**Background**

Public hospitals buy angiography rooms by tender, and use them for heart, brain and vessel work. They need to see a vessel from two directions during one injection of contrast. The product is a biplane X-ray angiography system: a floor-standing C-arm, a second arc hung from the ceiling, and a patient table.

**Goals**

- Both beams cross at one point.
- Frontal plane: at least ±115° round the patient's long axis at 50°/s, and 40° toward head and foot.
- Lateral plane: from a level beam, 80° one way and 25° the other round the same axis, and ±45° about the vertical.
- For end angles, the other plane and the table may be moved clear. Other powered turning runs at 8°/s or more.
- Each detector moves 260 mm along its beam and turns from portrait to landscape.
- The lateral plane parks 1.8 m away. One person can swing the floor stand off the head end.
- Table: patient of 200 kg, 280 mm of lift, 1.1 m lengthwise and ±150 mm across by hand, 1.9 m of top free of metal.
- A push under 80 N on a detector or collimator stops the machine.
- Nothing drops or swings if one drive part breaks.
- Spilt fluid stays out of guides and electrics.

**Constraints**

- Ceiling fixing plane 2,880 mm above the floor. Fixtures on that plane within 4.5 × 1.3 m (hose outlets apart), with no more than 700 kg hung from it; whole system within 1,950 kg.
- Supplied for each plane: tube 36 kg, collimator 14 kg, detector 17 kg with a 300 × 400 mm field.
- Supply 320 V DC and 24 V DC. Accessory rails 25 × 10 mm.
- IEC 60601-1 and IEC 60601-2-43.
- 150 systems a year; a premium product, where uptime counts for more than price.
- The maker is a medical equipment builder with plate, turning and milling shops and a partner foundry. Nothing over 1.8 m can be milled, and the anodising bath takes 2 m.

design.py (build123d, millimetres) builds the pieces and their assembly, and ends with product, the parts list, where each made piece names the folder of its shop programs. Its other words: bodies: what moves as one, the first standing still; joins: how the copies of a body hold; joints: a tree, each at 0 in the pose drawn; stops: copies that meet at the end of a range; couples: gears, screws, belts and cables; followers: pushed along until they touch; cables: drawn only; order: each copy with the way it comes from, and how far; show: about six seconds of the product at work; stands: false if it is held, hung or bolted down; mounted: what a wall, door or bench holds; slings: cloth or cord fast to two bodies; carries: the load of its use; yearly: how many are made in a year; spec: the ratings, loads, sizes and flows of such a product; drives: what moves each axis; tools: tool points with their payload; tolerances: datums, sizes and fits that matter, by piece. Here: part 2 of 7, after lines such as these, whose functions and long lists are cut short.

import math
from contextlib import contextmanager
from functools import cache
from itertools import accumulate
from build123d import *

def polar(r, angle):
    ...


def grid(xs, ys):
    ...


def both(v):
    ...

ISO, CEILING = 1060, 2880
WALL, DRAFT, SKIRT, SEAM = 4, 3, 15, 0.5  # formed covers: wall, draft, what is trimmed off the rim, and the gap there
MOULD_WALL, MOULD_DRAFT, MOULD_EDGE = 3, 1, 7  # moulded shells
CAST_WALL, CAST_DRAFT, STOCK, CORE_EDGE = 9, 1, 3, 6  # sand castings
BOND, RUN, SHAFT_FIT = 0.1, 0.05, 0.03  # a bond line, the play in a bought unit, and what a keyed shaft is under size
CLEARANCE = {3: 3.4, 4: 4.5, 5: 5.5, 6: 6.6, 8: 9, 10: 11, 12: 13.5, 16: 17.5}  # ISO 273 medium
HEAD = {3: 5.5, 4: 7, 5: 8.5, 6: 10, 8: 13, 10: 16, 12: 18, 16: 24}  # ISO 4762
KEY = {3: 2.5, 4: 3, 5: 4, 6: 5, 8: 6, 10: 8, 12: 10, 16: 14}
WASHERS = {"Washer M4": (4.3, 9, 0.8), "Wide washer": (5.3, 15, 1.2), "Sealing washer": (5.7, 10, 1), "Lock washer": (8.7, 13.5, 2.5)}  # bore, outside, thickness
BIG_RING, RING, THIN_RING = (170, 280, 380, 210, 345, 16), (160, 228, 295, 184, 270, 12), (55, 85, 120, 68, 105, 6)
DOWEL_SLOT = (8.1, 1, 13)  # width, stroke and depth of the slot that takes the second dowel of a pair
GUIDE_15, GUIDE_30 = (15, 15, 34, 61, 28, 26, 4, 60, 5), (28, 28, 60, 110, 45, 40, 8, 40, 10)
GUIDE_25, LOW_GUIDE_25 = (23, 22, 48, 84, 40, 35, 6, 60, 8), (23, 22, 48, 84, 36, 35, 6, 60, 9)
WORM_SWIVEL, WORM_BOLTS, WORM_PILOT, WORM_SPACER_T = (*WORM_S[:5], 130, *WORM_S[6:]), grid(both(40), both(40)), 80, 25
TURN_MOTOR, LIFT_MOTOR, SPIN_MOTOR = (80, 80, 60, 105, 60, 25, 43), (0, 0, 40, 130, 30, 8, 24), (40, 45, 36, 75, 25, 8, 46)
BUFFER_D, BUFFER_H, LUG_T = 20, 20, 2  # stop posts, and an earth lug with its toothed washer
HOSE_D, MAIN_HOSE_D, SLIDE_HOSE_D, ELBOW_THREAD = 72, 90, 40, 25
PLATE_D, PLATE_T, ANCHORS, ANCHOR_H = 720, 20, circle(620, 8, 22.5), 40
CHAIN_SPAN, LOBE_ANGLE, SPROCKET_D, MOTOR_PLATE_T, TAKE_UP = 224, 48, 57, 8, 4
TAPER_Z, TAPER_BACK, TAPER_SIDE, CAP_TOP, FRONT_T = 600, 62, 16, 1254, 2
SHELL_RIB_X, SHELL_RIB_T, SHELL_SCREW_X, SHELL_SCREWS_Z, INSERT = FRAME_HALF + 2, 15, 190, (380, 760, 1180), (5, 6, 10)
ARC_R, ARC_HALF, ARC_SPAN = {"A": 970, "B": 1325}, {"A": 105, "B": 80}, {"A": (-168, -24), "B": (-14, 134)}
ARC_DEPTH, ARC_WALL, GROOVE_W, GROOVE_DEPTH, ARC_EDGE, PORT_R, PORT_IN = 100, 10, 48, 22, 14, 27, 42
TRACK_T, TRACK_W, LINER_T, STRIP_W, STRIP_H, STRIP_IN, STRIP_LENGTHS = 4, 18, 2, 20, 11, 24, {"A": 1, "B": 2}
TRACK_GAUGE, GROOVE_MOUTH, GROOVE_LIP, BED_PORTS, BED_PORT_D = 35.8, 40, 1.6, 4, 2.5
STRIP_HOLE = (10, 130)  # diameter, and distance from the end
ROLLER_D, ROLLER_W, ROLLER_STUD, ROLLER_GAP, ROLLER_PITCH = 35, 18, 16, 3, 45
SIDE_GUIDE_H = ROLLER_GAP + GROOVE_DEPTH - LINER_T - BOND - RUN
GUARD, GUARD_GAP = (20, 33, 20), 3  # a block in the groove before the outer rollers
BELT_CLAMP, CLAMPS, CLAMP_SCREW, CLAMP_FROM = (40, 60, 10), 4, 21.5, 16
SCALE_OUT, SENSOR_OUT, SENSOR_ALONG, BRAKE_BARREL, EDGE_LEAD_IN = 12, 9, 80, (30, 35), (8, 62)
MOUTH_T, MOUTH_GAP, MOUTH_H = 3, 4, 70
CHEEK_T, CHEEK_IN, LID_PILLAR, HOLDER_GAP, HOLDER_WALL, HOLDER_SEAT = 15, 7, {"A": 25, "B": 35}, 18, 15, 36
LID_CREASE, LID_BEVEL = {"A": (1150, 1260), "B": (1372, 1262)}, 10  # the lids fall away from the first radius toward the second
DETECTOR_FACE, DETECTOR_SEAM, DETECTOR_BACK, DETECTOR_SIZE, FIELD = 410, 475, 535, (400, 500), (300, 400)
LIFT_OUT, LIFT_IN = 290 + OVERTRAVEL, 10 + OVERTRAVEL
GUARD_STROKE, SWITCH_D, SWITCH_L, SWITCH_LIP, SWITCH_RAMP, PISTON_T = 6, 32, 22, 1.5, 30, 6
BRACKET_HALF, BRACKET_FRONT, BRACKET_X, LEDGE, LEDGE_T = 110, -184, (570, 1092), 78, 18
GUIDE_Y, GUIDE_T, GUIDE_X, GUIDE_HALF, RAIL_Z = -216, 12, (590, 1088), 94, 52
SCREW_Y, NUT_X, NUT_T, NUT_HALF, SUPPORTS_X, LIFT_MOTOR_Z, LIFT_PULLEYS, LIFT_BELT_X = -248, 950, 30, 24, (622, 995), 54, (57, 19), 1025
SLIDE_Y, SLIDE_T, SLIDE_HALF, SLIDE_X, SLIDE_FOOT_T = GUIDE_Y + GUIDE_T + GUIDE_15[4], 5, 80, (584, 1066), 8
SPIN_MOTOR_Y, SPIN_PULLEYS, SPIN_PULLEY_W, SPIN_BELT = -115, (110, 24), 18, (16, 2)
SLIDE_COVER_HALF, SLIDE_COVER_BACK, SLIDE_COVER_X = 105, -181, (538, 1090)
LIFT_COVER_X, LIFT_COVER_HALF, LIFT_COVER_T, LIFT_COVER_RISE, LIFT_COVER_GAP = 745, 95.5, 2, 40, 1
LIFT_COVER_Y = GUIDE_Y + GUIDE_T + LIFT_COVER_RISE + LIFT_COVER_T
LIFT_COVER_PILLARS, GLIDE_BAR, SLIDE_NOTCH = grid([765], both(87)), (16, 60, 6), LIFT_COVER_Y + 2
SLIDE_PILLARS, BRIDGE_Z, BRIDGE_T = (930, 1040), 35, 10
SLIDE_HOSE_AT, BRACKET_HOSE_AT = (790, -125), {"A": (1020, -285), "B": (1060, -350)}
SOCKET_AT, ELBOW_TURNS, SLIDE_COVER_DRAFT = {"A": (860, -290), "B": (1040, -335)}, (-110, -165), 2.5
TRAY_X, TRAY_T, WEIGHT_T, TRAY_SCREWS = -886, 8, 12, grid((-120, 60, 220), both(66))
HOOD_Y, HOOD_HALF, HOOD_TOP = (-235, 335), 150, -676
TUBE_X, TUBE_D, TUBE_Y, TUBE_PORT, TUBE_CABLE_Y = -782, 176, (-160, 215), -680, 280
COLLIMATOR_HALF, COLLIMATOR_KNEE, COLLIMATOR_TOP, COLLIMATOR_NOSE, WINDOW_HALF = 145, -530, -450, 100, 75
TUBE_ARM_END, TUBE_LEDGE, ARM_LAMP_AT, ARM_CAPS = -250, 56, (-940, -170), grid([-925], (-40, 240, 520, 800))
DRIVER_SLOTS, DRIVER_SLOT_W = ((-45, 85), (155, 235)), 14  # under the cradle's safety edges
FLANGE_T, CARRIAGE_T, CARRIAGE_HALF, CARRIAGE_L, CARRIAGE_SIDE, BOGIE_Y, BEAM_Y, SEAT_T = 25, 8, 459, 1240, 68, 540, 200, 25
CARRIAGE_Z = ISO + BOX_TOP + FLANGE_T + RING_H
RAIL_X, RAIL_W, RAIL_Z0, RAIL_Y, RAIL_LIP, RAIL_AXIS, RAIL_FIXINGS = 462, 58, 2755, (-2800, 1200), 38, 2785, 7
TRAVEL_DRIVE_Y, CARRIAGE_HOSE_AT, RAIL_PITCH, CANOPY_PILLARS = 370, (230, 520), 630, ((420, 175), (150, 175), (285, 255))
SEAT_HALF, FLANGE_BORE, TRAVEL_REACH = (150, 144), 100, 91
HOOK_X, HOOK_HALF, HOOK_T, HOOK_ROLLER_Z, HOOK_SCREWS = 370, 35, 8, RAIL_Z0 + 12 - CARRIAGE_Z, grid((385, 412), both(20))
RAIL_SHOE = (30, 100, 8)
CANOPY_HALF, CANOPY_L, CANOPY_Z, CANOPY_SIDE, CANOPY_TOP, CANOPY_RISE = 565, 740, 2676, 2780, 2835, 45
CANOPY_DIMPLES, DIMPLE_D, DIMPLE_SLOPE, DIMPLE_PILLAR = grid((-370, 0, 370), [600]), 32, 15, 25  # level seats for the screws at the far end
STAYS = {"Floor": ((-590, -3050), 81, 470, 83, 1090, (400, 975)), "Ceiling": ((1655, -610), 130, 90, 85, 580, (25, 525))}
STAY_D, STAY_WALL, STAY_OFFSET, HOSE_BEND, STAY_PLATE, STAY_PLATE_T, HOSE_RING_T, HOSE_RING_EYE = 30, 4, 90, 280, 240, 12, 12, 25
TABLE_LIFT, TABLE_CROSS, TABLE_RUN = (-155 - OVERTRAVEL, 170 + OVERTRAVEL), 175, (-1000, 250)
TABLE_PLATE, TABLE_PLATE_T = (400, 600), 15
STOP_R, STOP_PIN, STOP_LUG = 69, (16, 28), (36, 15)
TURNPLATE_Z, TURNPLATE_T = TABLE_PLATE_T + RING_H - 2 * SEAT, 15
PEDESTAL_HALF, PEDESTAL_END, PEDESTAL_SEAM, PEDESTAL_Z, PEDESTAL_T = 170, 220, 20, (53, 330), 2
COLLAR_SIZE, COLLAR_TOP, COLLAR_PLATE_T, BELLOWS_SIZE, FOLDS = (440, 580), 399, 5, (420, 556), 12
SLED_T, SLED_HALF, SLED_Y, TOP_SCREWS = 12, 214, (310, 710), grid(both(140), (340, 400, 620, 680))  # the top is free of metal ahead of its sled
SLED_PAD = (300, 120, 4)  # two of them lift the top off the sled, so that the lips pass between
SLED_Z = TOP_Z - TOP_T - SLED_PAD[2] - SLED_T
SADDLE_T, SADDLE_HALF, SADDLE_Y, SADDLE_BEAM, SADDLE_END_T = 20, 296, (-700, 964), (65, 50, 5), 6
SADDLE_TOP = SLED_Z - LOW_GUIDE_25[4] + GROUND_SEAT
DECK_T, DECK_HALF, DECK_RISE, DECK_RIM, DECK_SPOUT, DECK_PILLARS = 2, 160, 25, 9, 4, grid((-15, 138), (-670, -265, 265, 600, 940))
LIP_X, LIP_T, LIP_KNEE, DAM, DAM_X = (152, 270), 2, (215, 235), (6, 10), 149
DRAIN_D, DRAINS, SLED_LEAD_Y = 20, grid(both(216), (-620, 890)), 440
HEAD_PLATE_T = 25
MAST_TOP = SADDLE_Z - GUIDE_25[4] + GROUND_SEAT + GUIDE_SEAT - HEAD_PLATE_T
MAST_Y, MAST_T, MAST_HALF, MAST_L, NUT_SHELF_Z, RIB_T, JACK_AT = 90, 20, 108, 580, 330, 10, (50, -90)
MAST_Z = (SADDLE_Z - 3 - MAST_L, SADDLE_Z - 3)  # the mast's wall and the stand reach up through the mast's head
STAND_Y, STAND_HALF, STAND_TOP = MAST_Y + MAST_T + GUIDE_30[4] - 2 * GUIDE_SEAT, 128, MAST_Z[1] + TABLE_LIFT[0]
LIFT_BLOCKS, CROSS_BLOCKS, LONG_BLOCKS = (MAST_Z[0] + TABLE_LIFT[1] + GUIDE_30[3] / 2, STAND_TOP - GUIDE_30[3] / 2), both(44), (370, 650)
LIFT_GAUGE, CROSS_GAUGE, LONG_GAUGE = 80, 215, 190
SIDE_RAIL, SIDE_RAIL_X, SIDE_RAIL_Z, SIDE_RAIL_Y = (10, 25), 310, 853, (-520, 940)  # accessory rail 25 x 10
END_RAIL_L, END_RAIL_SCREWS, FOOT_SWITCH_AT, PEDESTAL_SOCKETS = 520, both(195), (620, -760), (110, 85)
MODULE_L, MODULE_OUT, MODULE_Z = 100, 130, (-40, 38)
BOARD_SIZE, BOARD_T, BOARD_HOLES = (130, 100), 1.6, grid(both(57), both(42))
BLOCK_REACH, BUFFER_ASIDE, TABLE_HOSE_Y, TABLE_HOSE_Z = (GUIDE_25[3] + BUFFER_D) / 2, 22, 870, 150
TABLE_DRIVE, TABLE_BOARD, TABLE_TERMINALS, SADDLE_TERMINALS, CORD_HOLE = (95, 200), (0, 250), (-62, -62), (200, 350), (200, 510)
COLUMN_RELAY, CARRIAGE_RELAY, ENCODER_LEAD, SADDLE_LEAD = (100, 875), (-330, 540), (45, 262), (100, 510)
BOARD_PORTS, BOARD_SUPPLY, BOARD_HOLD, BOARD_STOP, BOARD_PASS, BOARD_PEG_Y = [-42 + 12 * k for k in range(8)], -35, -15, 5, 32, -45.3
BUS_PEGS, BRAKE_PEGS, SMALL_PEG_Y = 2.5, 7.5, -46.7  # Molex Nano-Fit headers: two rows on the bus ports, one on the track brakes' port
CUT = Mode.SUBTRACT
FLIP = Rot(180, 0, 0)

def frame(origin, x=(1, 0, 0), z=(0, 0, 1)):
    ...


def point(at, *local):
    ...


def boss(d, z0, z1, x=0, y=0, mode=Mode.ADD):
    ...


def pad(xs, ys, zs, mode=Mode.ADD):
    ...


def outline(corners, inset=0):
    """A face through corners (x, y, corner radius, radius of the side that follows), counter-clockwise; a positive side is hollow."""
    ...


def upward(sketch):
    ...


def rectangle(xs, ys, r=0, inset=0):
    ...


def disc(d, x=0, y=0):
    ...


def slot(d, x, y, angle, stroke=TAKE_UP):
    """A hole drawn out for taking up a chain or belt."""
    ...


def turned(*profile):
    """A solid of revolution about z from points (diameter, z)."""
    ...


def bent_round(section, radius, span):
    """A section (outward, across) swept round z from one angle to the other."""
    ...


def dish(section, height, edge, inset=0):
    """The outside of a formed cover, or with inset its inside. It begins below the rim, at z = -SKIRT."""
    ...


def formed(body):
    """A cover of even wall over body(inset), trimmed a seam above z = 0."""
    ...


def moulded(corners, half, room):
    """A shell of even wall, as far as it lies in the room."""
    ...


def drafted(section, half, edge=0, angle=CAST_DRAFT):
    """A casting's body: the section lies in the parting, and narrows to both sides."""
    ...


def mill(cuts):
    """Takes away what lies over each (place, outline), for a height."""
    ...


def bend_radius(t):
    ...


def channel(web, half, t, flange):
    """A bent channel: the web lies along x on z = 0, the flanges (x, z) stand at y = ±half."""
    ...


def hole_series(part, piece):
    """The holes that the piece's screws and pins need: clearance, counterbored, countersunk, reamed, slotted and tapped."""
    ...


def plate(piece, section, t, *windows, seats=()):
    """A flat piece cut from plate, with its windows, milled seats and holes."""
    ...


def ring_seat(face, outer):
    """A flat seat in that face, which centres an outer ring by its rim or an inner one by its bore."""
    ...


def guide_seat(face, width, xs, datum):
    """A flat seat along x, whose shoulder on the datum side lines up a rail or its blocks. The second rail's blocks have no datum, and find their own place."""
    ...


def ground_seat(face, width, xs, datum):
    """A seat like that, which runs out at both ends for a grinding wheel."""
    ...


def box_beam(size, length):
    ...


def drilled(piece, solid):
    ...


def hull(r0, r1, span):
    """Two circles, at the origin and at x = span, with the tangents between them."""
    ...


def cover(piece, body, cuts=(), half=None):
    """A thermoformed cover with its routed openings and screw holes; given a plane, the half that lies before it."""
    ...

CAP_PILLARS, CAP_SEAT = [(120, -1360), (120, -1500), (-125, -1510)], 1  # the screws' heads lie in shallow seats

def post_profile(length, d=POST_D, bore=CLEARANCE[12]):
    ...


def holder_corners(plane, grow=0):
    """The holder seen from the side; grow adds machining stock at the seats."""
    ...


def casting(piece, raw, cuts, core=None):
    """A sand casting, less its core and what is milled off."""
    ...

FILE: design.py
def make_groove_guard():
    """It keeps fingers from the rollers, and meets the arc's stop post"""
    return plate("Groove guard", rectangle(both(GUARD[0] / 2), both(GUARD[1] / 2), 3), GUARD[2])


def holder_mouth(end):
    """Where an end wall of the floor holder would meet the arc's back: y up the wall, z out of the holder."""
    corners = holder_corners("A", STOCK + 1)
    foot, top = (Vector(corners[k][:2]) for k in ((1, 2), (0, 4))[end])
    way = (top - foot).normalized()
    run = math.sqrt(foot.dot(way) ** 2 + (ARC_R["A"] + ARC_DEPTH / 2) ** 2 - foot.length**2) - foot.dot(way)
    across = Vector(0, 0, 1 if end else -1)
    return frame(foot + way * run, across, across.cross(way))


def make_mouth_guard():
    """It follows the arc's back, with its safety edges and belt clamps, so closely that no finger is drawn in."""
    half, strip, clamp = ARC_HALF["A"], ARC_HALF["A"] - STRIP_IN, BELT_CLAMP[1] / 2 + 1.5
    near, far = (strip + v for v in both(STRIP_W / 2 + 1.5))
    side = [(clamp, BELT_CLAMP[2] + 1.5), (clamp, MOUTH_GAP), (near, MOUTH_GAP), (near, STRIP_H + 1.5), (far, STRIP_H + 1.5), (far, MOUTH_GAP), (half, MOUTH_GAP, 2), (half, MOUTH_H, 6)]
    return plate("Mouth guard", outline(side + [(-p[0], *p[1:]) for p in side[::-1]]), MOUTH_T)


def lid_height(plane):
    return CHEEK_T + LID_PILLAR[plane] + WALL


def lid_body(plane, inset):
    """A flat lid with a bevelled band, whose crease follows the arc."""
    (crease, rim), top, slope = LID_CREASE[plane], lid_height(plane) - inset, math.tan(math.radians(LID_BEVEL))
    low = top - abs(rim - crease) * slope
    with BuildPart() as part:
        extrude(Pos(0, 0, -SKIRT) * outline(holder_corners(plane), inset), top + SKIRT, taper=DRAFT)
        add(turned((2 * crease, top), (2 * rim, low), (2 * rim, top + 1), (2 * crease, top + 1)), mode=CUT)
        walls = [face for face in part.faces() if abs(face.normal_at().Z) < 0.5]
        fillet([e for face in part.faces() if face.normal_at().Z > 0.5 for e in face.edges() if any(e in wall.edges() for wall in walls)], 9 - inset)
    return part.part


@cache
def left_lid_body(inset):
    return lid_body("A", inset)


@cache
def right_lid_body(inset):
    with BuildPart() as part:
        add(left_lid_body(inset))
        mirror(about=Plane.YZ, mode=Mode.REPLACE)
    return part.part


@cache
def ceiling_lid_body(inset):
    return lid_body("B", inset)


def make_left_holder_lid():
    return cover("Left holder lid", left_lid_body)


def make_right_holder_lid():
    return cover("Right holder lid", right_lid_body)


def make_ceiling_holder_lid():
    return cover("Ceiling holder lid", ceiling_lid_body)


# ---------------------------------------------------------------- the arcs
def arc_section(plane):
    """The extrusion (outward, across): a roller groove with two lips in each side, and a hollow for cables between four screw lands."""
    half, depth = ARC_HALF[plane], ARC_DEPTH / 2
    wall = [(GROOVE_MOUTH / 2, half), (GROOVE_MOUTH / 2, half - GROOVE_LIP), (GROOVE_W / 2, half - GROOVE_LIP), (GROOVE_W / 2, half - GROOVE_DEPTH)]
    side = [(depth, half, 8), *wall, *((-x, z) for x, z in wall[::-1]), (-depth, half, ARC_EDGE)]
    land, wide = half - PORT_IN - 12, half - GROOVE_DEPTH - ARC_WALL
    hollow = [(depth - ARC_WALL, land, 4), (PORT_R - 12, land, 4), (PORT_R - 12, wide, 4), (12 - PORT_R, wide, 4), (12 - PORT_R, land, 4), (ARC_WALL - depth, land, 4)]
    whole = lambda points: points + [(p[0], -p[1], *p[2:]) for p in points[::-1]]
    return outline(whole(side)) - outline(whole(hollow))


def make_floor_arc():
    return drilled("Floor arc", bent_round(arc_section("A"), ARC_R["A"], ARC_SPAN["A"]))


def make_ceiling_arc():
    return drilled("Ceiling arc", bent_round(arc_section("B"), ARC_R["B"], ARC_SPAN["B"]))


def short_of_ends(plane, by):
    step = math.degrees(by / ARC_R[plane])
    return ARC_SPAN[plane][0] + step, ARC_SPAN[plane][1] - step


def track_radius(plane, side):
    return ARC_R[plane] + side * (TRACK_GAUGE + TRACK_T) / 2


def track(plane, side):
    """The arc is too large for a mill, so the raceways are moulded true: both tracks are clamped on the rib of a jig, which is ground to the gauge and round within 0.02,
    and stay there until their beds have set"""
    return bent_round(rectangle(both(TRACK_T / 2), both(TRACK_W / 2)), track_radius(plane, side), short_of_ends(plane, 2))


def make_floor_outer_track():
    return track("A", 1)


def make_floor_inner_track():
    return track("A", -1)


def make_ceiling_outer_track():
    return track("B", 1)


def make_ceiling_inner_track():
    return track("B", -1)


def make_track_bed(plane, side):
    """Steel-filled epoxy, injected behind the jigged track"""
    across = sorted((side * (TRACK_GAUGE / 2 + TRACK_T + RUN), side * (GROOVE_W / 2 - RUN)))
    return bent_round(rectangle(across, both(TRACK_W / 2)), ARC_R[plane], short_of_ends(plane, 2))


def strip_span(plane):
    """The floor of the groove is laid in lengths that the anodising bath takes."""
    start, end = short_of_ends(plane, 30)
    return start, (end - start) / STRIP_LENGTHS[plane]


def groove_strip(plane):
    """The hard-anodised floor of the groove, on which the side rollers run."""
    (start, each), wide = strip_span(plane), GROOVE_MOUTH / 2 - 0.5
    return bent_round(rectangle(both(wide), (0, LINER_T)), ARC_R[plane], (start, start + each - 0.01))


def make_floor_groove_strip():
    return groove_strip("A")


def make_ceiling_groove_strip():
    """The bonding jig's pins take it by a hole near each end."""
    (start, each), step = strip_span("B"), math.degrees(STRIP_HOLE[1] / ARC_R["B"])
    with BuildPart() as part:
        add(groove_strip("B"))
        for angle in (start + step, start + each - step):
            boss(STRIP_HOLE[0], 0, LINER_T, *polar(ARC_R["B"] - SCALE_OUT, angle), CUT)
    return part.part


# ---------------------------------------------------------------- end castings of the arcs
def arc_end(plane, end):
    """The middle of an arc's end face: x outward, z out of the arc."""
    angle = ARC_SPAN[plane][end]
    return frame((*polar(ARC_R[plane], angle), 0), (*polar(1, angle), 0), (*polar(1, angle + (90 if end else -90)), 0))


PAD_T, PAD_HOLE = 16, 64  # a high-voltage plug of 44 passes beside a cable of 17
END_DOWELS = {plane: [(36, half - 20), (-36, 20 - half)] for plane, half in ARC_HALF.items()}
BRACKET_FACE, TUBE_FACE = frame((0, BRACKET_FRONT, 0), z=(0, 1, 0)), frame((TRAY_X, 0, 0), (0, 1, 0), (1, 0, 0))
BRACKET_CORNERS = {"A": [(566, -140), (574, -266, 50, -380), (835, -388, 40), (936, -421), (1030, -377, 220), (BRACKET_X[1], -296, 50), (BRACKET_X[1] + 3, -140)],
                   "B": [(566, -140), (574, -278, 70, -560), (1122, -432, 30), (1126, -140)]}
NECK_CORNERS = [(1040, -255), (1040, -430), (1190, -419, 800), (1326, -384, 25), (1340, -330)]
CRADLE_CORNERS = [(-842, -183), (-842, 330), (-985, 315, 80), (-1046, 40, 950), (-1007, -218)]
TUBE_ARM_CORNERS = [(-842, TUBE_ARM_END), (-842, 877), (-954, 993), (-987, 959, 90), (-987, TUBE_ARM_END, 70)]


def dowel_slot(plane, end):
    """An end casting takes the inner dowel in a reamed hole, and the outer one in a slot that points at it"""
    (x, y), (width, stroke, depth) = END_DOWELS[plane][0], DOWEL_SLOT
    return arc_end(plane, end) * Pos(x, y, depth) * FLIP, slot(width, 0, 0, -math.degrees(math.atan2(y, x)), stroke), depth


def end_casting(shapes, face, trim, pad_at, pad_from, ledge, ledge_z, hose=None):
    """The outside and the core of a hollow end casting. It is open at face, where two ledges carry a plate, and has a thick pad for the arc."""
    with BuildPart() as outside:
        for corners, half, edge in shapes:
            add(drafted(outline(corners), half, edge))
        slope = 300 * math.tan(math.radians(CAST_DRAFT)) if trim else 0
        beyond = outline([(-300, trim - slope), *[(0, trim)] * bool(trim), (300, trim - slope), (300, 200), (-300, 200)])
        extrude(face * (Plane.YZ * beyond), 2000, both=True, mode=CUT)
    with BuildPart() as core:
        for corners, half, edge in shapes:
            add(drafted(outline(corners, CAST_WALL + 2), half - CAST_WALL, max(edge - CAST_WALL, CORE_EDGE), 0))
        with Locations(pad_at):
            pad((pad_from, 90), both(150), (-60, PAD_T), CUT)
            boss(PAD_HOLE, -30, PAD_T + 1)
        with Locations(face):
            for side in both(1):
                pad(both(2000), (side * ledge, side * 150), ledge_z, CUT)
        under = [e for e in core.edges() if abs((spot := point(face.inverse(), *e.center()))[2] - ledge_z[0]) < 0.01 and abs(spot[1]) > ledge + 5 and e.length > 100]
        if under:
            fillet(under, 4)
        if hose:
            boss(HOSE_D + 2, hose[2] * (BRACKET_HALF - 20), hose[2] * (BRACKET_HALF + 20), *hose[:2])
    return outside.part, core.part


@cache
def lift_bracket_casting(plane):
    shapes = [(BRACKET_CORNERS[plane], BRACKET_HALF, 14)] + [(NECK_CORNERS, ARC_HALF["B"], 10)] * (plane == "B")
    seat = GUIDE_Y - BRACKET_FRONT
    return end_casting(shapes, BRACKET_FACE, 0, arc_end(plane, plane == "A"), -65 if plane == "A" else -170, LEDGE, (seat - LEDGE_T, seat + STOCK),
                       (*SOCKET_AT[plane], 1 if plane == "A" else -1))


def lift_bracket_cuts(plane):
    return [(BRACKET_FACE * Pos(0, 0, GUIDE_Y - BRACKET_FRONT), rectangle((GUIDE_X[0] - 3, 1150), both(GUIDE_HALF + 2), 11), BRACKET_FRONT - GUIDE_Y),
            (arc_end(plane, plane == "A") * FLIP, rectangle((-53 if plane == "A" else -155, 80), both(130)), 22 if plane == "A" else 8), dowel_slot(plane, plane == "A")]


def make_floor_lift_bracket():
    outside, core = lift_bracket_casting("A")
    return casting("Floor lift bracket", outside, lift_bracket_cuts("A"), core)


def make_ceiling_lift_bracket():
    outside, core = lift_bracket_casting("B")
    return casting("Ceiling lift bracket", outside, lift_bracket_cuts("B"), core)


@cache
def tube_casting(plane):
    shape = (CRADLE_CORNERS, BRACKET_HALF, 30) if plane == "A" else (TUBE_ARM_CORNERS, ARC_HALF["B"], 10)
    return end_casting([shape], TUBE_FACE, STOCK + 1, arc_end(plane, plane == "B"), -130, TUBE_LEDGE, (-LEDGE_T, 60))


def tube_casting_cuts(plane):
    return [(TUBE_FACE, rectangle((-220, 350) if plane == "A" else (TUBE_ARM_END - 20, 950), both(130)), STOCK + 1),
            (arc_end(plane, plane == "B") * FLIP, rectangle((-85, 80), both(130)), 8), dowel_slot(plane, plane == "B")]


CRADLE_BACK = frame((-990, 0, 0), (0, 1, 0), (-1, 0, 0))
CRADLE_SLOTS = [(CRADLE_BACK * Pos(0, z, 0), rectangle(ys, both(DRIVER_SLOT_W / 2), 6), 42) for ys in DRIVER_SLOTS for z in both(ARC_HALF["A"] - PORT_IN)]


def make_tube_cradle():
    """A straight driver reaches its four screws through the slots in its back."""
    outside, core = tube_casting("A")
    return casting("Tube cradle", outside, tube_casting_cuts("A") + CRADLE_SLOTS, core)


def make_tube_arm():
    outside, core = tube_casting("B")
    return casting("Tube arm", outside, tube_casting_cuts("B"), core)


ARM_LID_Y = (HOOD_Y[1] + 3, 912)


def make_tube_arm_lid():
    return plate("Tube arm lid", rectangle(ARM_LID_Y, both(ARC_HALF["B"] - 3), 5), FRONT_T)


# The fairings blend each head into its arc: side view, half width, and the room that the arc leaves them
INSIDE_R = {plane: ARC_R[plane] - ARC_DEPTH / 2 - BOND for plane in "AB"}
TUBE_FAIRING = [(-905, -465), (-705, -393, 50), (-705, HOOD_Y[0] - 5, 12), (-905, HOOD_Y[0] - 1)], 90, disc(2 * INSIDE_R["A"])
GUSSET_AT = Pos(1128, -206, 0) * Rot(0, 0, 110)
GUSSET_CORNERS = [(1128, -268), polar(1174, ARC_SPAN["B"][0]), (*polar(INSIDE_R["B"], ARC_SPAN["B"][0]), 0, -INSIDE_R["B"]), polar(INSIDE_R["B"], -4), (1128, -120)]
BRACKET_FAIRING = [(-150, -200), (0, -190, 10), (0, 60, 10), (-150, 70)], 70, GUSSET_AT.inverse() * outline(GUSSET_CORNERS)


def make_tube_fairing():
    return moulded(*TUBE_FAIRING)


def make_bracket_fairing():
    return moulded(*BRACKET_FAIRING)


# ---------------------------------------------------------------- tube end, alike on both planes
def make_tube_tray():
    section = rectangle(HOOD_Y, both(HOOD_HALF), 85, WALL + 2)
    return plate("Tube tray", section, TRAY_T, rectangle((TUBE_CABLE_Y - 26, TUBE_CABLE_Y + 26), both(54), 12))


def make_trim_weight():
    return plate("Trim weight", rectangle(both(110), both(50), 6), WEIGHT_T)


HOOD_H = HOOD_TOP - TRAY_X - 1


@cache
def tube_hood_body(inset):
    return dish(rectangle(HOOD_Y, both(HOOD_HALF), 85, inset), HOOD_H, 68, inset)


TUBE_HOOD_CUTS = [(Pos(0, 0, HOOD_H - WALL - 1), rectangle((-132, 138), both(67), 8), WALL + 2)]


def make_tube_hood():
    return cover("Tube hood", tube_hood_body, TUBE_HOOD_CUTS)


COLLIMATOR_X = HOOD_TOP + GUARD_STROKE


@cache
def collimator_cover_body(inset):
    knee, top = COLLIMATOR_KNEE - COLLIMATOR_X, COLLIMATOR_TOP - COLLIMATOR_X
    waist = COLLIMATOR_HALF - 6
    slope = math.atan2(waist - COLLIMATOR_NOSE, top - knee)
    rows = [(-SKIRT, COLLIMATOR_HALF - inset, 55 - inset), (knee - inset * math.tan(slope / 2), waist - inset, 50 - inset),
            (top - inset, COLLIMATOR_NOSE - inset * math.tan(math.pi / 4 - slope / 2), 40 - inset)]
    with BuildPart() as part:
        loft([Pos(0, 0, z) * rectangle(both(half), both(half), r) for z, half, r in rows], ruled=True)
        fillet(part.faces().sort_by(Axis.Z)[-1].edges(), 16 - inset)
    return part.part


COLLIMATOR_COVER_CUTS = [(Pos(0, 0, COLLIMATOR_TOP - COLLIMATOR_X - WALL - 1), rectangle(both(WINDOW_HALF), both(WINDOW_HALF), 8), WALL + 2)]


def make_collimator_cover():
    return cover("Collimator cover", collimator_cover_body, COLLIMATOR_COVER_CUTS)


# ---------------------------------------------------------------- detector end, alike on both planes
def make_guide_plate():
    """The nut bracket stops at both ends of the slot"""
    slot = rectangle((NUT_X - LIFT_OUT, NUT_X + NUT_T + LIFT_IN), both(NUT_HALF + 8), 6)
    return plate("Guide plate", rectangle(GUIDE_X, both(GUIDE_HALF), 12), GUIDE_T, slot)


MOTOR_BRACKET_T, MOTOR_BRACKET = 3, (38, 22, 56)  # foot, half width, height


def make_lift_motor_bracket():
    foot, half, height = MOTOR_BRACKET
    t = MOTOR_BRACKET_T
    with BuildPart() as part:
        extrude(Plane.XZ * outline([(0, 0, 2 * t), (foot, 0), (foot, t), (t, t, t), (t, height), (0, height)]), half, both=True)
        extrude(Plane.YZ * disc(LIFT_MOTOR[4] + 0.4, 0, GUIDE_Y - SCREW_Y), t, mode=CUT)
        hole_series(part, "Lift motor bracket")
    return part.part


NUT_BRACKET_Y, NUT_SEAT = (-22, SLIDE_Y - SCREW_Y), 28


def make_nut_bracket():
    with BuildPart() as part:
        extrude(rectangle(NUT_BRACKET_Y, both(NUT_HALF + 1)), NUT_T)
        boss(NUT_SEAT, 0, NUT_T, mode=CUT)
        hole_series(part, "Nut bracket")
    return part.part


def make_slide_channel():
    flange = [(SLIDE_X[1], 70, 15), (850, 85, 100), (680, 145, 60), (SLIDE_X[0], 145)]
    with BuildPart() as part:
        add(channel(SLIDE_X, SLIDE_HALF, SLIDE_T, flange))
        hole_series(part, "Slide channel")
    return part.part


def make_slide_bridge():
    """It ties the slide's flanges above the lift's cover, and carries the slide's own"""
    return plate("Slide bridge", rectangle((SLIDE_PILLARS[0] - 12, SLIDE_PILLARS[1] + 12), both(SLIDE_HALF - SLIDE_T), 3), BRIDGE_T,
                 rectangle((SLIDE_PILLARS[0] + 12, SLIDE_PILLARS[1] - 12), both(SLIDE_HALF - 20), 10))


def make_glide_bar():
    """The tongue of the lift's cover comes down on it when a hand leans there"""
    return plate("Glide bar", rectangle(both(GLIDE_BAR[0] / 2), both(GLIDE_BAR[1] / 2), 3), GLIDE_BAR[2])


def make_lift_cover():
    """It lies face down here. Its two sides and its end are folded toward the guide plate."""
    t, end, half, deep = LIFT_COVER_T, GUIDE_X[1], LIFT_COVER_HALF, LIFT_COVER_Y - GUIDE_Y - 0.5
    slit = SLIDE_HALF - SLIDE_T - LIFT_COVER_GAP, SLIDE_HALF + LIFT_COVER_GAP
    with BuildPart() as part:
        add(channel((LIFT_COVER_X, end - t - 1), half, t, [(end - t - 1, LIFT_COVER_RISE, 2), (LIFT_COVER_X, LIFT_COVER_RISE, 2)]))
        extrude(Plane.XZ * outline([(end - 2 * t, 0), (end + t, 0, 2 * t), (end + t, deep), (end, deep), (end, t, t), (end - 2 * t, t)]), half - 2 * t - 1, both=True)
        for side in both(1):
            pad((0, SLIDE_X[1] + LIFT_IN + LIFT_COVER_GAP), [side * y for y in slit], (0, t), CUT)
        hole_series(part, "Lift cover")
    return part.part


BRACKET_LID_X = (GUIDE_X[1] + LIFT_COVER_T + SEAM, BRACKET_CORNERS["B"][2][0])


def make_bracket_lid():
    """It shuts the ceiling lift bracket behind the lift's cover."""
    return plate("Bracket lid", rectangle(BRACKET_LID_X, both(LIFT_COVER_HALF), 2), FRONT_T)


def make_slide_foot():
    section = outline([(SLIDE_Y - 3, -SLIDE_HALF - 5, 3), (72, -SLIDE_HALF - 5, 20), (72, SLIDE_HALF + 5, 20), (SLIDE_Y - 3, SLIDE_HALF + 5, 3)])
    return plate("Slide foot", section, SLIDE_FOOT_T, disc(84), disc(SPIN_MOTOR[4] + 0.4, SPIN_MOTOR_Y))


SLIDE_FRONT = SLIDE_Y + BRIDGE_Z + BRIDGE_T + 60 + WALL

def slide_cover_half(y):
    return SLIDE_COVER_HALF - (y - SLIDE_COVER_BACK) * math.tan(math.radians(SLIDE_COVER_DRAFT))


SLIDE_ELBOW_AT = Pos(*SLIDE_HOSE_AT, slide_cover_half(SLIDE_HOSE_AT[1])) * Rot(-SLIDE_COVER_DRAFT, 0, ELBOW_TURNS[0])


@cache
def slide_cover_body(inset):
    """Slim along the rails, and sweeping out over the detector's bearing."""
    back, (low, top) = SLIDE_COVER_BACK - SKIRT - WALL, SLIDE_COVER_X
    side = outline([(low - 50, back), (top + 1, back), (top - 5, SLIDE_FRONT, 26), (870, SLIDE_FRONT, 300), (715, -15, 120), (640, 90, 45), (low - 35, 98)], inset)
    ends = [(y, slide_cover_half(y) - inset) for y in (back - 5, 110)]
    plan = outline([(y, -z) for y, z in ends] + ends[::-1])
    with BuildPart() as part:
        extrude(side, SLIDE_COVER_HALF + 5, both=True)
        extrude(Plane.YZ * plan, top + 10, mode=Mode.INTERSECT)
        fillet([e for e in part.edges() if abs(e.center().Z) > 50 and e.center().Y > back + 10 and e.center().X > low], 20 - inset)
    return part.part


SLIDE_COVER_CUTS = [(frame((SLIDE_COVER_X[1], SLIDE_NOTCH, 0), z=(0, -1, 0)), rectangle((-19, 8), both(LIFT_COVER_HALF + 2), 7.5), SLIDE_NOTCH - SLIDE_COVER_BACK + 1)]


def make_slide_cover():
    with BuildPart() as part:
        add(slide_cover_body(0))
        add(slide_cover_body(WALL), mode=CUT)
        pad((SLIDE_COVER_X[0], 1200), (SLIDE_COVER_BACK, 200), both(200), Mode.INTERSECT)
        mill(SLIDE_COVER_CUTS)
        hole_series(part, "Slide cover")
    return part.part


def detector_plan(inset):
    return rectangle(both(DETECTOR_SIZE[0] / 2), both(DETECTOR_SIZE[1] / 2), 45, inset)


@cache
def detector_lid_body(inset):
    return dish(detector_plan(inset), DETECTOR_BACK - DETECTOR_SEAM, 18, inset)


TUB_H = DETECTOR_SEAM - GUARD_STROKE - DETECTOR_FACE - WALL


@cache
def detector_tub_body(inset):
    return dish(detector_plan(inset), TUB_H, 14, inset)


DETECTOR_LID_CUTS = [(Pos(0, 0, DETECTOR_BACK - DETECTOR_SEAM - WALL - 1), disc(104), WALL + 2)]
DETECTOR_TUB_CUTS = [(Pos(0, 0, TUB_H - WALL - 1), rectangle(both(FIELD[0] / 2 + 1), both(FIELD[1] / 2 + 1), 9), WALL + 2)]
TUB_GROOVE = [(frame((0, DETECTOR_SIZE[1] / 2 - 4, TUB_H - 24), z=(0, 1, 0)), rectangle(both(130), both(6), 5.5), 3)]


def make_detector_lid():
    return cover("Detector lid", detector_lid_body, DETECTOR_LID_CUTS)


def make_detector_tub():
    return cover("Detector tub", detector_tub_body, DETECTOR_TUB_CUTS + TUB_GROOVE)


# ---------------------------------------------------------------- rails and carriage
RAIL_H, RAIL_LIP_T, RAIL_CAP_T = CEILING - RAIL_Z0, 12, 4
RAIL_CAP_SCREWS = [(15, 6), (RAIL_W + 10, RAIL_H - RAIL_LIP_T / 2)]


def rail_section():
    """The extrusion (outward, up): a roller slot that opens inward, two hollows, and a lip for the ceiling screws."""
    low, high = (RAIL_AXIS - RAIL_Z0 + side * (ROLLER_D + 1) / 2 for side in both(1))
    outside = outline([(0, 0, 2), (RAIL_W, 0, 6), (RAIL_W, RAIL_H - RAIL_LIP_T, 4), (RAIL_W + RAIL_LIP, RAIL_H - RAIL_LIP_T, 2), (RAIL_W + RAIL_LIP, RAIL_H),
                       (0, RAIL_H), (0, high), (20, high), (20, low), (0, low)])
    return outside - rectangle((30, RAIL_W - 8), (10, high), 4) - rectangle((8, RAIL_W - 8), (high + 10, RAIL_H - 8), 4)


def rail(piece):
    with BuildPart() as part:
        extrude(rail_section(), RAIL_Y[1] - RAIL_Y[0])
        hole_series(part, piece)
    return part.part


def make_drive_rail():
    return rail("Drive rail")


def make_plain_rail():
    return rail("Plain rail")


def make_rail_cap():
    lip = RAIL_H - RAIL_LIP_T
    return plate("Rail cap", outline([(0, 0, 2), (RAIL_W, 0, 6), (RAIL_W, lip, 4), (RAIL_W + RAIL_LIP, lip, 2), (RAIL_W + RAIL_LIP, RAIL_H), (0, RAIL_H)]), RAIL_CAP_T)


def make_rail_shoe():
    """It spreads a ceiling screw's force along the rail's lip."""
    return plate("Rail shoe", rectangle(both(RAIL_SHOE[0] / 2), both(RAIL_SHOE[1] / 2), 4), RAIL_SHOE[2])


HOOK_REACH = RAIL_X + RAIL_W + RUN + SIDE_GUIDE_H - HOOK_X


def make_guide_hook():
    """It reaches from the pan's underside round the drive rail, and carries the outer side roller"""
    t, r, top = HOOK_T, bend_radius(HOOK_T), HOOK_T + HOOK_ROLLER_Z + 13
    with BuildPart() as part:
        extrude(Plane.XZ * outline([(0, 0), (HOOK_REACH + t, 0, r + t), (HOOK_REACH + t, top), (HOOK_REACH, top), (HOOK_REACH, t, r), (0, t)]), HOOK_HALF, both=True)
        hole_series(part, "Guide hook")
    return part.part


def make_carriage_pan():
    with BuildPart() as part:
        add(channel(both(CARRIAGE_L / 2), CARRIAGE_HALF, CARRIAGE_T, [(CARRIAGE_L / 2, CARRIAGE_SIDE, 8), (-CARRIAGE_L / 2, CARRIAGE_SIDE, 8)]))
        extrude(rectangle(both(SEAT_HALF[1] + BOND), both(SEAT_HALF[0] + BOND), 10), CARRIAGE_T, mode=CUT)
        for d, x, y in ((40, 0, -CHAIN_SPAN), (12, ENCODER_LEAD[1], -ENCODER_LEAD[0]), (MAIN_HOSE_D + 2, CARRIAGE_HOSE_AT[1], -CARRIAGE_HOSE_AT[0])):
            boss(d, 0, CARRIAGE_T, x, y, CUT)
        for x, y in WORM_BOLTS:
            extrude(slot(CLEARANCE[8], x, y - CHAIN_SPAN, 90), CARRIAGE_T, mode=CUT)
        hole_series(part, "Carriage pan")
    return part.part


BEAM, BEAM_L = (80, 60, 4), 2 * (CARRIAGE_HALF - CARRIAGE_T - bend_radius(CARRIAGE_T) - 3)


def make_carriage_beam():
    return box_beam(BEAM, BEAM_L)


CARRIAGE_SEATS = [ring_seat(FLIP, outer=False)]


def make_carriage_seat():
    """It is welded into the pan's window"""
    return plate("Carriage seat", rectangle(both(SEAT_HALF[0]), both(SEAT_HALF[1]), 10), SEAT_T, disc(140), seats=CARRIAGE_SEATS)


def make_swivel_flange():
    return plate("Swivel flange", disc(RING[2]), FLANGE_T, disc(FLANGE_BORE))


CANOPY_H = CANOPY_TOP - CANOPY_Z


@cache
def canopy_body(inset):
    """Half of the carriage's cover, upside down: its underside rises toward the end."""
    side = outline([(-150, -SKIRT - 10), (CANOPY_L + 50, -SKIRT - 10), (CANOPY_L + 50, CANOPY_H - CANOPY_RISE - 5), (300, CANOPY_H, 600), (-150, CANOPY_H)], inset)
    with BuildPart() as part:
        extrude(Pos(0, 0, -SKIRT) * rectangle(both(CANOPY_HALF), (-90, CANOPY_L), 45, inset), CANOPY_H + 2 * SKIRT, taper=DRAFT)
        extrude(Plane.YZ * side, CANOPY_HALF + 10, both=True, mode=Mode.INTERSECT)
        fillet([e for e in part.edges() if e.bounding_box().min.Z > 50 and not (abs(e.center().X) < 1 and 0 < e.center().Y < CANOPY_L - 50)], 34 - inset)
        seat = DIMPLE_D + 2 * inset * math.tan(math.radians(DIMPLE_SLOPE / 2))
        with Locations(*((x, y, CANOPY_TOP - CARRIAGE_Z + DIMPLE_PILLAR + WALL - inset) for x, y in CANOPY_DIMPLES)):
            add(turned((0, 0), (seat, 0, 40 + inset), (seat + 30 / math.tan(math.radians(DIMPLE_SLOPE)), 15), (0, 15)), mode=CUT)
    return part.part


def canopy_notches(side):
    """The side wall ends below the rail's lip, and the end wall is notched for the rail."""
    x0, x1, y0, y1, inner = CANOPY_HALF - 25, CANOPY_HALF + 13, 24 - CANOPY_L, -14 - CANOPY_L, RAIL_X - 20
    low, deep = CANOPY_TOP - CANOPY_SIDE, CANOPY_TOP - RAIL_Z0 + 4
    along = outline([(side * x, y) for x, y in ((x0, 30), (x0, y0), (inner, y0), (inner, y1), (x1, y1), (x1, 30))])
    return [(Pos(0, 0, low) * FLIP, along, low + 1), (Pos(0, 0, deep) * FLIP, rectangle(sorted((side * inner, side * (RAIL_X + RAIL_W + 4))), (y1, y0)), deep - low + 2)]


CANOPY_CUTS = [(Pos(0, 0, CANOPY_H - WALL - 1), disc(RING[2] + 8), WALL + 2), *canopy_notches(-1), *canopy_notches(1)]
REAR_CANOPY_CUTS = [(Pos(0, 0, CANOPY_H - 36), disc(MAIN_HOSE_D + 24, -CARRIAGE_HOSE_AT[0], CARRIAGE_HOSE_AT[1]), 24), *CANOPY_CUTS]


def canopy(piece, cuts):
    with BuildPart() as part:
        add(formed(canopy_body))
        split(bisect_by=Plane.ZX.offset(SEAM))
        mill(cuts)
        hole_series(part, piece)
    return part.part


def make_front_canopy():
    return canopy("Front canopy", CANOPY_CUTS)


def make_rear_canopy():
    return canopy("Rear canopy", REAR_CANOPY_CUTS)


def make_stay_plate():
    return plate("Stay plate", disc(STAY_PLATE), STAY_PLATE_T, disc(MAIN_HOSE_D + 2), disc(STAY_D + 0.4, STAY_OFFSET))


def make_hose_ring():
    return plate("Hose ring", hull(MAIN_HOSE_D / 2 + 9, HOSE_RING_EYE, STAY_OFFSET), HOSE_RING_T, disc(MAIN_HOSE_D + 2), disc(STAY_D + 0.3, STAY_OFFSET))


def stay_run(name, radius=HOSE_BEND):
    """Where the bend of a hose, or of its stay, ends: z along the run, x toward the bend's centre."""
    _, _, drop, bend, _, _ = STAYS[name]
    return Pos(radius, 0, drop) * Rot(0, bend, 0) * Pos(-radius, 0, 0)


def hose_stay(name):
    _, _, drop, _, run, _ = STAYS[name]
    end = stay_run(name, HOSE_BEND - STAY_OFFSET)
    with BuildPart() as part:
        with BuildLine() as path:
            Line((0, 0, 0), (0, 0, drop))
            TangentArc((0, 0, drop), end.position, tangent=(0, 0, 1))
            Line(end.position, (end * Pos(0, 0, run)).position)
        sweep(disc(STAY_D) - disc(STAY_D - 2 * STAY_WALL), path.line)
    return part.part


def make_floor_hose_stay():
    return hose_stay("Floor")


def make_ceiling_hose_stay():
    return hose_stay("Ceiling")


# ---------------------------------------------------------------- table
TABLE_PLATE_SEATS = [ring_seat(Pos(0, 0, TABLE_PLATE_T), outer=True)]


def make_table_plate():
    return plate("Table plate", rectangle(both(TABLE_PLATE[0] / 2), both(TABLE_PLATE[1] / 2), 40), TABLE_PLATE_T, disc(30), seats=TABLE_PLATE_SEATS)


PLINTH_Z, PLINTH_H = 2, TABLE_PLATE_T + 30 + WALL - 2


@cache
def plinth_body(inset):
    return dish(rectangle(both(TABLE_PLATE[0] / 2 + 20), both(TABLE_PLATE[1] / 2 + 20), 60, inset), PLINTH_H, 22, inset)


PLINTH_PILLARS = grid(both(170), (90, 190))
PLINTH_CUTS = [(Pos(0, 0, PLINTH_H - WALL - 1), disc(2 * PEDESTAL_HALF), WALL + 2), *((Pos(0, 0, PLINTH_H - CAP_SEAT), disc(14, *at), CAP_SEAT + 1) for at in PLINTH_PILLARS)]


def make_plinth():
    return cover("Plinth", plinth_body, PLINTH_CUTS, Plane.ZX)


STAND_Z = TURNPLATE_Z + TURNPLATE_T
ALONG_Y = Rot(0, 0, 90)
TURN_PLATE_SEATS = [ring_seat(FLIP, outer=False)]
STAND_WALL_SEATS = [guide_seat(Pos(x, 0, MAST_T) * ALONG_Y, GUIDE_30[2], (LIFT_BLOCKS[0] - GUIDE_30[3] / 2, STAND_TOP), datum) for x, datum in zip(both(LIFT_GAUGE), (1, None))]
MAST_WALL_SEATS = [guide_seat(Pos(x, 0, 0) * ALONG_Y * FLIP, GUIDE_30[0], MAST_Z, -1) for x in both(LIFT_GAUGE)]
MAST_HEAD_SEATS = [guide_seat(Pos(0, y, HEAD_PLATE_T), GUIDE_25[2], both(CROSS_BLOCKS[1] + GUIDE_25[3] / 2), datum) for y, datum in zip(both(CROSS_GAUGE), (1, None))]
SADDLE_SEATS = [*(ground_seat(Pos(0, y, 0) * FLIP, GUIDE_25[0], both(SADDLE_HALF), -1) for y in both(CROSS_GAUGE)),
                *(ground_seat(Pos(x, 0, SADDLE_T) * ALONG_Y, GUIDE_25[0], SADDLE_Y, 1) for x in both(LONG_GAUGE))]


def make_turn_plate():
    tenon = rectangle(both(STOP_LUG[0] / 2 + 0.2), (STOP_R - STOP_LUG[1] / 2 - BOND, STOP_R + STOP_LUG[1] / 2 + BOND))
    return plate("Turn plate", rectangle(both(145), both(208), 15), TURNPLATE_T, disc(40), tenon, seats=TURN_PLATE_SEATS)


def make_stop_lug():
    """It reaches down inside the ring to the swivel's two stop pins"""
    return plate("Stop lug", rectangle(both(STOP_LUG[0] / 2), (TABLE_PLATE_T + 2, STAND_Z)), STOP_LUG[1])


def make_stand_wall():
    side = [(42, STAND_Z + 115, 30), (42, STAND_Z), (STAND_HALF - RIB_T, STAND_Z), (STAND_HALF - RIB_T, STAND_TOP)]
    return plate("Stand wall", outline(side + [(-p[0], *p[1:]) for p in side[::-1]]), MAST_T, seats=STAND_WALL_SEATS)


def make_stand_rib():
    back, step = STAND_Y + MAST_T, PEDESTAL_Z[1]
    return plate("Stand rib", outline([(-35, STAND_Z), (200, STAND_Z), (200, step), (back, step), (back, STAND_TOP), (110, STAND_TOP, 10), (110, STAND_TOP - 70, 20), (10, step + 80, 20), (10, step), (-35, step)]), RIB_T)


MAST_HEEL = STAND_Z + BUFFER_H - TABLE_LIFT[0]


def make_mast_wall():
    """Its two heels come down on buffers"""
    side = [(35, NUT_SHELF_Z - 8, 20), (35, MAST_HEEL), (61, MAST_HEEL), (61, MAST_Z[0]), (MAST_HALF, MAST_Z[0]), (MAST_HALF, MAST_Z[1])]
    return plate("Mast wall", outline(side + [(-p[0], *p[1:]) for p in side[::-1]]), MAST_T, seats=MAST_WALL_SEATS)


def make_mast_rib():
    section = outline([(-135, NUT_SHELF_Z), (-20, NUT_SHELF_Z, 20), (50, MAST_HEEL + 10, 20), (MAST_Y, MAST_HEEL + 10), (MAST_Y, MAST_TOP), (-135, MAST_TOP)])
    return plate("Mast rib", section, RIB_T, rectangle((-70, 20), (NUT_SHELF_Z + 150, MAST_TOP - 80), 40))


def make_nut_shelf():
    return plate("Nut shelf", rectangle(both(MAST_HALF - RIB_T), (-142, MAST_Y), 3), MAST_T, disc(50.5, *JACK_AT))


def make_mast_head():
    """The mast's wall and the stand pass through one window, and a driver for the jack's nut through the other."""
    wide, back, shoulder = STAND_HALF + 3, STAND_Y + MAST_T + 11, MAST_Y + 12
    side = [(MAST_HALF + BOND, MAST_Y), (MAST_HALF + BOND, shoulder), (wide, shoulder), (wide, back, 6)]
    window = outline(side + [(-p[0], *p[1:]) for p in side[::-1]])
    return plate("Mast head", rectangle(both(BELLOWS_SIZE[0] / 2), both(BELLOWS_SIZE[1] / 2), 30), HEAD_PLATE_T, window, disc(80, *JACK_AT), seats=MAST_HEAD_SEATS)


def make_collar_plate():
    wide, narrow, back = STAND_HALF + 1, MAST_HALF + 4, STAND_Y + MAST_T + 1
    window = outline([(-narrow, -150, 6), (narrow, -150, 6), (narrow, 9), (wide, 9), (wide, back), (-wide, back), (-wide, 9), (-narrow, 9)])
    return plate("Collar plate", rectangle(both(COLLAR_SIZE[0] / 2), both(COLLAR_SIZE[1] / 2), 40, WALL + 3), COLLAR_PLATE_T, window)


COLLAR_Z = PEDESTAL_Z[1]


@cache
def collar_body(inset):
    return dish(rectangle(both(COLLAR_SIZE[0] / 2), both(COLLAR_SIZE[1] / 2), 40, inset), COLLAR_TOP - COLLAR_Z, 8, inset)


COLLAR_CUTS = [(Pos(0, 0, COLLAR_TOP - COLLAR_Z - WALL - 1), rectangle(both(140), both(185), 12), WALL + 2)]


def make_collar():
    return cover("Collar", collar_body, COLLAR_CUTS, Plane.YZ)


def pedestal(piece, reach, hose=False):
    low, top = PEDESTAL_Z[0], PEDESTAL_Z[1] - 1
    with BuildPart() as part:
        add(channel((low, top), PEDESTAL_HALF, PEDESTAL_T, [(top, reach - 0.5), (low, reach - 0.5)]))
        if hose:
            boss(HOSE_D + 2, 0, PEDESTAL_T, TABLE_HOSE_Z, 0, CUT)
        hole_series(part, piece)
    return part.part


def make_pedestal_front():
    return pedestal("Pedestal front", PEDESTAL_END + PEDESTAL_SEAM)


def make_pedestal_back():
    return pedestal("Pedestal back", PEDESTAL_END - PEDESTAL_SEAM, True)


def make_saddle():
    """The floor of the table's frame. The trailing cable's lane lies left of its windows."""
    windows = [rectangle((-25, 135), ys, 40) for ys in ((-640, -295), both(160), (635, TABLE_HOSE_Y - 70))]
    return plate("Saddle", rectangle(both(SADDLE_HALF), SADDLE_Y), SADDLE_T, *windows, disc(HOSE_D + 2, 0, TABLE_HOSE_Y), disc(44, *SADDLE_LEAD),
                 *(disc(DRAIN_D, *at) for at in DRAINS), seats=SADDLE_SEATS)


def make_saddle_beam():
    return drilled("Saddle beam", box_beam(SADDLE_BEAM, SADDLE_Y[1] - SADDLE_Y[0]))


def make_saddle_end():
    """It shuts the beams, and dips between them to let the loaded top sag; the deck runs out over its middle."""
    inner, high, sill = SADDLE_HALF - SADDLE_BEAM[0], SADDLE_T + SADDLE_BEAM[1], SADDLE_T + DECK_RISE
    side = [(SADDLE_HALF, 0, 2), (SADDLE_HALF, high, 8), (inner, high, 8), (inner, sill + DECK_RIM, 4), (DECK_HALF + 1, sill + DECK_RIM, 2), (DECK_HALF + 1, sill)]
    return plate("Saddle end", outline(side + [(-p[0], *p[1:]) for p in side[::-1]]), SADDLE_END_T)


def make_sled():
    """The brakes' lead crosses the deck's rims in the window's two notches"""
    window = rectangle(both(110), (SLED_Y[0] + 70, SLED_Y[1] - 70), 30) + rectangle(both(DECK_HALF + 14), (SLED_LEAD_Y - 6, SLED_LEAD_Y + 6), 5)
    return plate("Sled", rectangle(both(SLED_HALF), SLED_Y, 10), SLED_T, upward(window))


def make_sled_pad():
    return plate("Sled pad", rectangle(both(SLED_PAD[0] / 2), both(SLED_PAD[1] / 2), 10), SLED_PAD[2])


SADDLE_COVER_H, SADDLE_COVER_END = 60 + WALL - 2, 610


@cache
def saddle_cover_body(inset):
    return dish(rectangle(both(SADDLE_HALF - 13), (BELLOWS_SIZE[1] / 2 + 12, SADDLE_COVER_END), 35, inset), SADDLE_COVER_H, 25, inset)


SADDLE_COVER_CUTS = [(Pos(0, 0, SADDLE_COVER_H - WALL - 1), disc(36, -CORD_HOLE[0], CORD_HOLE[1]), WALL + 2)]


def make_saddle_cover():
    return cover("Saddle cover", saddle_cover_body, SADDLE_COVER_CUTS)


def make_deck():
    """The frame's lid: a tray between the two rails of the top, which stands out over both ends."""
    start, end = SADDLE_Y[0] - SADDLE_END_T - DECK_SPOUT, SADDLE_Y[1] + SADDLE_END_T + DECK_SPOUT
    return drilled("Deck", channel((start, end), DECK_HALF, DECK_T, [(end, DECK_RIM, 2), (start, DECK_RIM, 2)]))


def lip_section():
    """The extrusion (outward, up from the beam): it is bonded on the beam, and steps down to pass between the sled and the top."""
    low = SLED_Z + SLED_T + (SLED_PAD[2] - LIP_T) / 2 - SADDLE_TOP - SADDLE_BEAM[1]
    under = [(LIP_X[0], low), (LIP_KNEE[0], low), (LIP_KNEE[1], BOND), (LIP_X[1], BOND)]
    return outline(under + [(x, y + LIP_T) for x, y in under[::-1]])


def make_deck_lip():
    with BuildPart() as part:
        extrude(lip_section(), (SADDLE_Y[1] - SADDLE_Y[0]) / 2 - SEAM, both=True)
    return part.part


def make_dam():
    """It is bedded in sealant along its foot and at both ends."""
    with BuildPart() as part:
        pad(both(DAM[0] / 2), both(DAM[1] / 2), both((SADDLE_Y[1] - SADDLE_Y[0]) / 2 - SEAM))
    return part.part


def side_rail(piece, length=SIDE_RAIL_Y[1] - SIDE_RAIL_Y[0]):
    with BuildPart() as part:
        extrude(rectangle(both(SIDE_RAIL[0] / 2), both(SIDE_RAIL[1] / 2), 1), length)
        hole_series(part, piece)
    return part.part


def make_end_rail():
    return side_rail("End rail", END_RAIL_L)


def make_control_rail():
    return side_rail("Control rail")


def make_side_rail():
    return side_rail("Side rail")


RAIL_SPACER_PROFILE = post_profile(SIDE_RAIL_X - SADDLE_HALF, 18, CLEARANCE[6])


def make_rail_spacer():
    return turned(*RAIL_SPACER_PROFILE)


def module_wall(x, side):
    """A place on the housing's lower (-1) or upper (1) wall, which leans by the draft."""
    return frame((0, MODULE_Z[side > 0], 0), z=(0, side, 0)) * Rot(0, MOULD_DRAFT, 0) * Pos(x, 0, 0)


def on_wall(x, side, inward=0):
    return tuple((module_wall(x, side) * Pos(0, 0, -inward)).position)[:2]


MODULE_SHELL = [on_wall(-10, -1), (MODULE_OUT, on_wall(MODULE_OUT, -1)[1], 10), (MODULE_OUT, 21, 8), (*on_wall(90, 1), 20), on_wall(-10, 1)], MODULE_L / 2, rectangle((0.5, 200), both(100))
JOYSTICK_AT, STOP_BUTTON_AT, CORD_AT = module_wall(45, 1), frame((MODULE_OUT, 0, 0), (0, 1, 0), (1, 0, 0)), module_wall(70, -1)
JOYSTICK_SLIDE, JOYSTICK_HOLE, STOP_BUTTON_HOLE, HOOK_JAW = frame(JOYSTICK_AT.position, z=(0, 1, 0)), 36, 22.5, SIDE_RAIL[1] / 2 + 0.5


def control_shell():
    with BuildPart() as part:
        add(moulded(*MODULE_SHELL))
        for at, d in ((JOYSTICK_SLIDE, JOYSTICK_HOLE), (STOP_BUTTON_AT, STOP_BUTTON_HOLE)):
            with Locations(at):
                boss(d, -MOULD_WALL - 1, 1, mode=CUT)
    return part.part


def make_control_housing():
    return drilled("Control housing", control_shell())


def rail_hook(x):
    """Corners of a hook for the 25 x 10 accessory rail, from the top down; a set screw in the jaw clamps it."""
    top, back = SIDE_RAIL[1] / 2, -SIDE_RAIL[0] - 0.3
    return [(x, top + 6), (back - 3, top + 6, 2), (back - 3, top - 3), (back, top - 3), (back, top), (0, top),
            (0, -HOOK_JAW), (back - 1, -HOOK_JAW), (back - 1, -HOOK_JAW - 10, 1), (x, -HOOK_JAW - 10)]


def clamp_section():
    """The extrusion: the hook, and two flanges that the housing is screwed to"""
    skin, core = MOULD_WALL + RUN, MOULD_WALL + 6
    return outline([on_wall(0, -1, skin), on_wall(20, -1, skin), on_wall(20, -1, core), (*on_wall(5, -1, core), 2),
                    (*on_wall(5, 1, core), 2), on_wall(20, 1, core), on_wall(20, 1, skin), on_wall(0, 1, skin), *rail_hook(0)])


def make_rail_clamp():
    with BuildPart() as part:
        extrude(clamp_section(), MODULE_L / 2 - MOULD_EDGE - 1, both=True)
        hole_series(part, "Rail clamp")
    return part.part


def make_input_board():
    pairs = [(x, BUS_PEGS) for x in BOARD_PORTS[:3]] + [(BOARD_PORTS[7], BRAKE_PEGS)]
    pegs = [disc(3, x, BOARD_PEG_Y) for x in BOARD_PORTS[5:7]] + [disc(1.7, x + dx, SMALL_PEG_Y) for x, span in pairs for dx in both(span / 2)]
    return plate("Input board", rectangle(both(BOARD_SIZE[0] / 2), both(BOARD_SIZE[1] / 2)), BOARD_T, *pegs)


# ---------------------------------------------------------------- bought parts and units
def make_screw(piece):
    kind, d, length = screw_sizes[piece]
    tip, shank = min(0.12 * d, 0.6), [(0, -length)]
    shank += [(d - 2 * tip, -length), (d, tip - length)]
    head = {"Screw": [(d, 0), (HEAD[d], 0), (HEAD[d], 0.9 * d), (HEAD[d] - 0.2 * d, d), (0, d)],
            "Button screw": [(d, 0), (1.9 * d, 0), (1.9 * d, 0.08 * d, 0, -d), (0.76 * d, 0.55 * d), (0, 0.55 * d)],
            "Sunk screw": [(d, -0.62 * d), (2.24 * d, 0), (0, 0)], "Set screw": [(d, 0), (0, 0)]}[kind]
    key = KEY[d] if kind == "Screw" else d / 2 if kind == "Set screw" else 0.6 * d
    with BuildPart() as part:
        add(turned(*shank, *head))
        with BuildSketch(Plane.XY.offset(head[-1][1])):
            RegularPolygon(key / 2, 6, major_radius=False)
        extrude(amount=-0.45 * d, mode=CUT)
    return part.part


def hexagon(flats, z0, z1):
    extrude(Pos(0, 0, z0) * outline([polar(flats / math.sqrt(3), 60 * k) for k in range(6)]), z1 - z0)


def make_nut(d, flats, height):
    with BuildPart() as part:
        hexagon(flats, 0, height)
        boss(d, 0, height, mode=CUT)
    return part.part


def make_bonded_nut():
    return turned((8, 0), (16, 0), (16, 1.5), (13, 1.5), (13, 12), (8, 12))


def make_insert():
    bore, outside, length = INSERT
    return turned((bore, -length), (outside, -length), (outside, 0), (bore, 0))


def make_earth_lug():
    with BuildPart() as part:
        boss(10, 0, LUG_T)
        boss(CLEARANCE[5], 0, LUG_T, mode=CUT)
        pad((4, 10), both(3), (0, LUG_T))
        pad((8, 18), both(3), (0, 6))
    return part.part


def make_anchor_stud():
    """What stands out of the floor."""
    return turned((0, 0), (16, 0), (16, ANCHOR_H - 1), (14, ANCHOR_H), (0, ANCHOR_H))


def make_dowel(d, length):
    return turned((0, 0), (0.8 * d, 0), (d, 0.1 * d), (d, length - 0.1 * d), (0.8 * d, length), (0, length))


def make_pillar(length, d=5):
    with BuildPart() as part:
        hexagon(d + 3, 0, length)
        boss(d, -8, 0)
        boss(d, length - 11, length, mode=CUT)
    return part.part


def make_washer(piece):
    bore, outside, t = WASHERS[piece]
    return turned((bore, 0), (outside, 0), (outside, t), (bore, t))
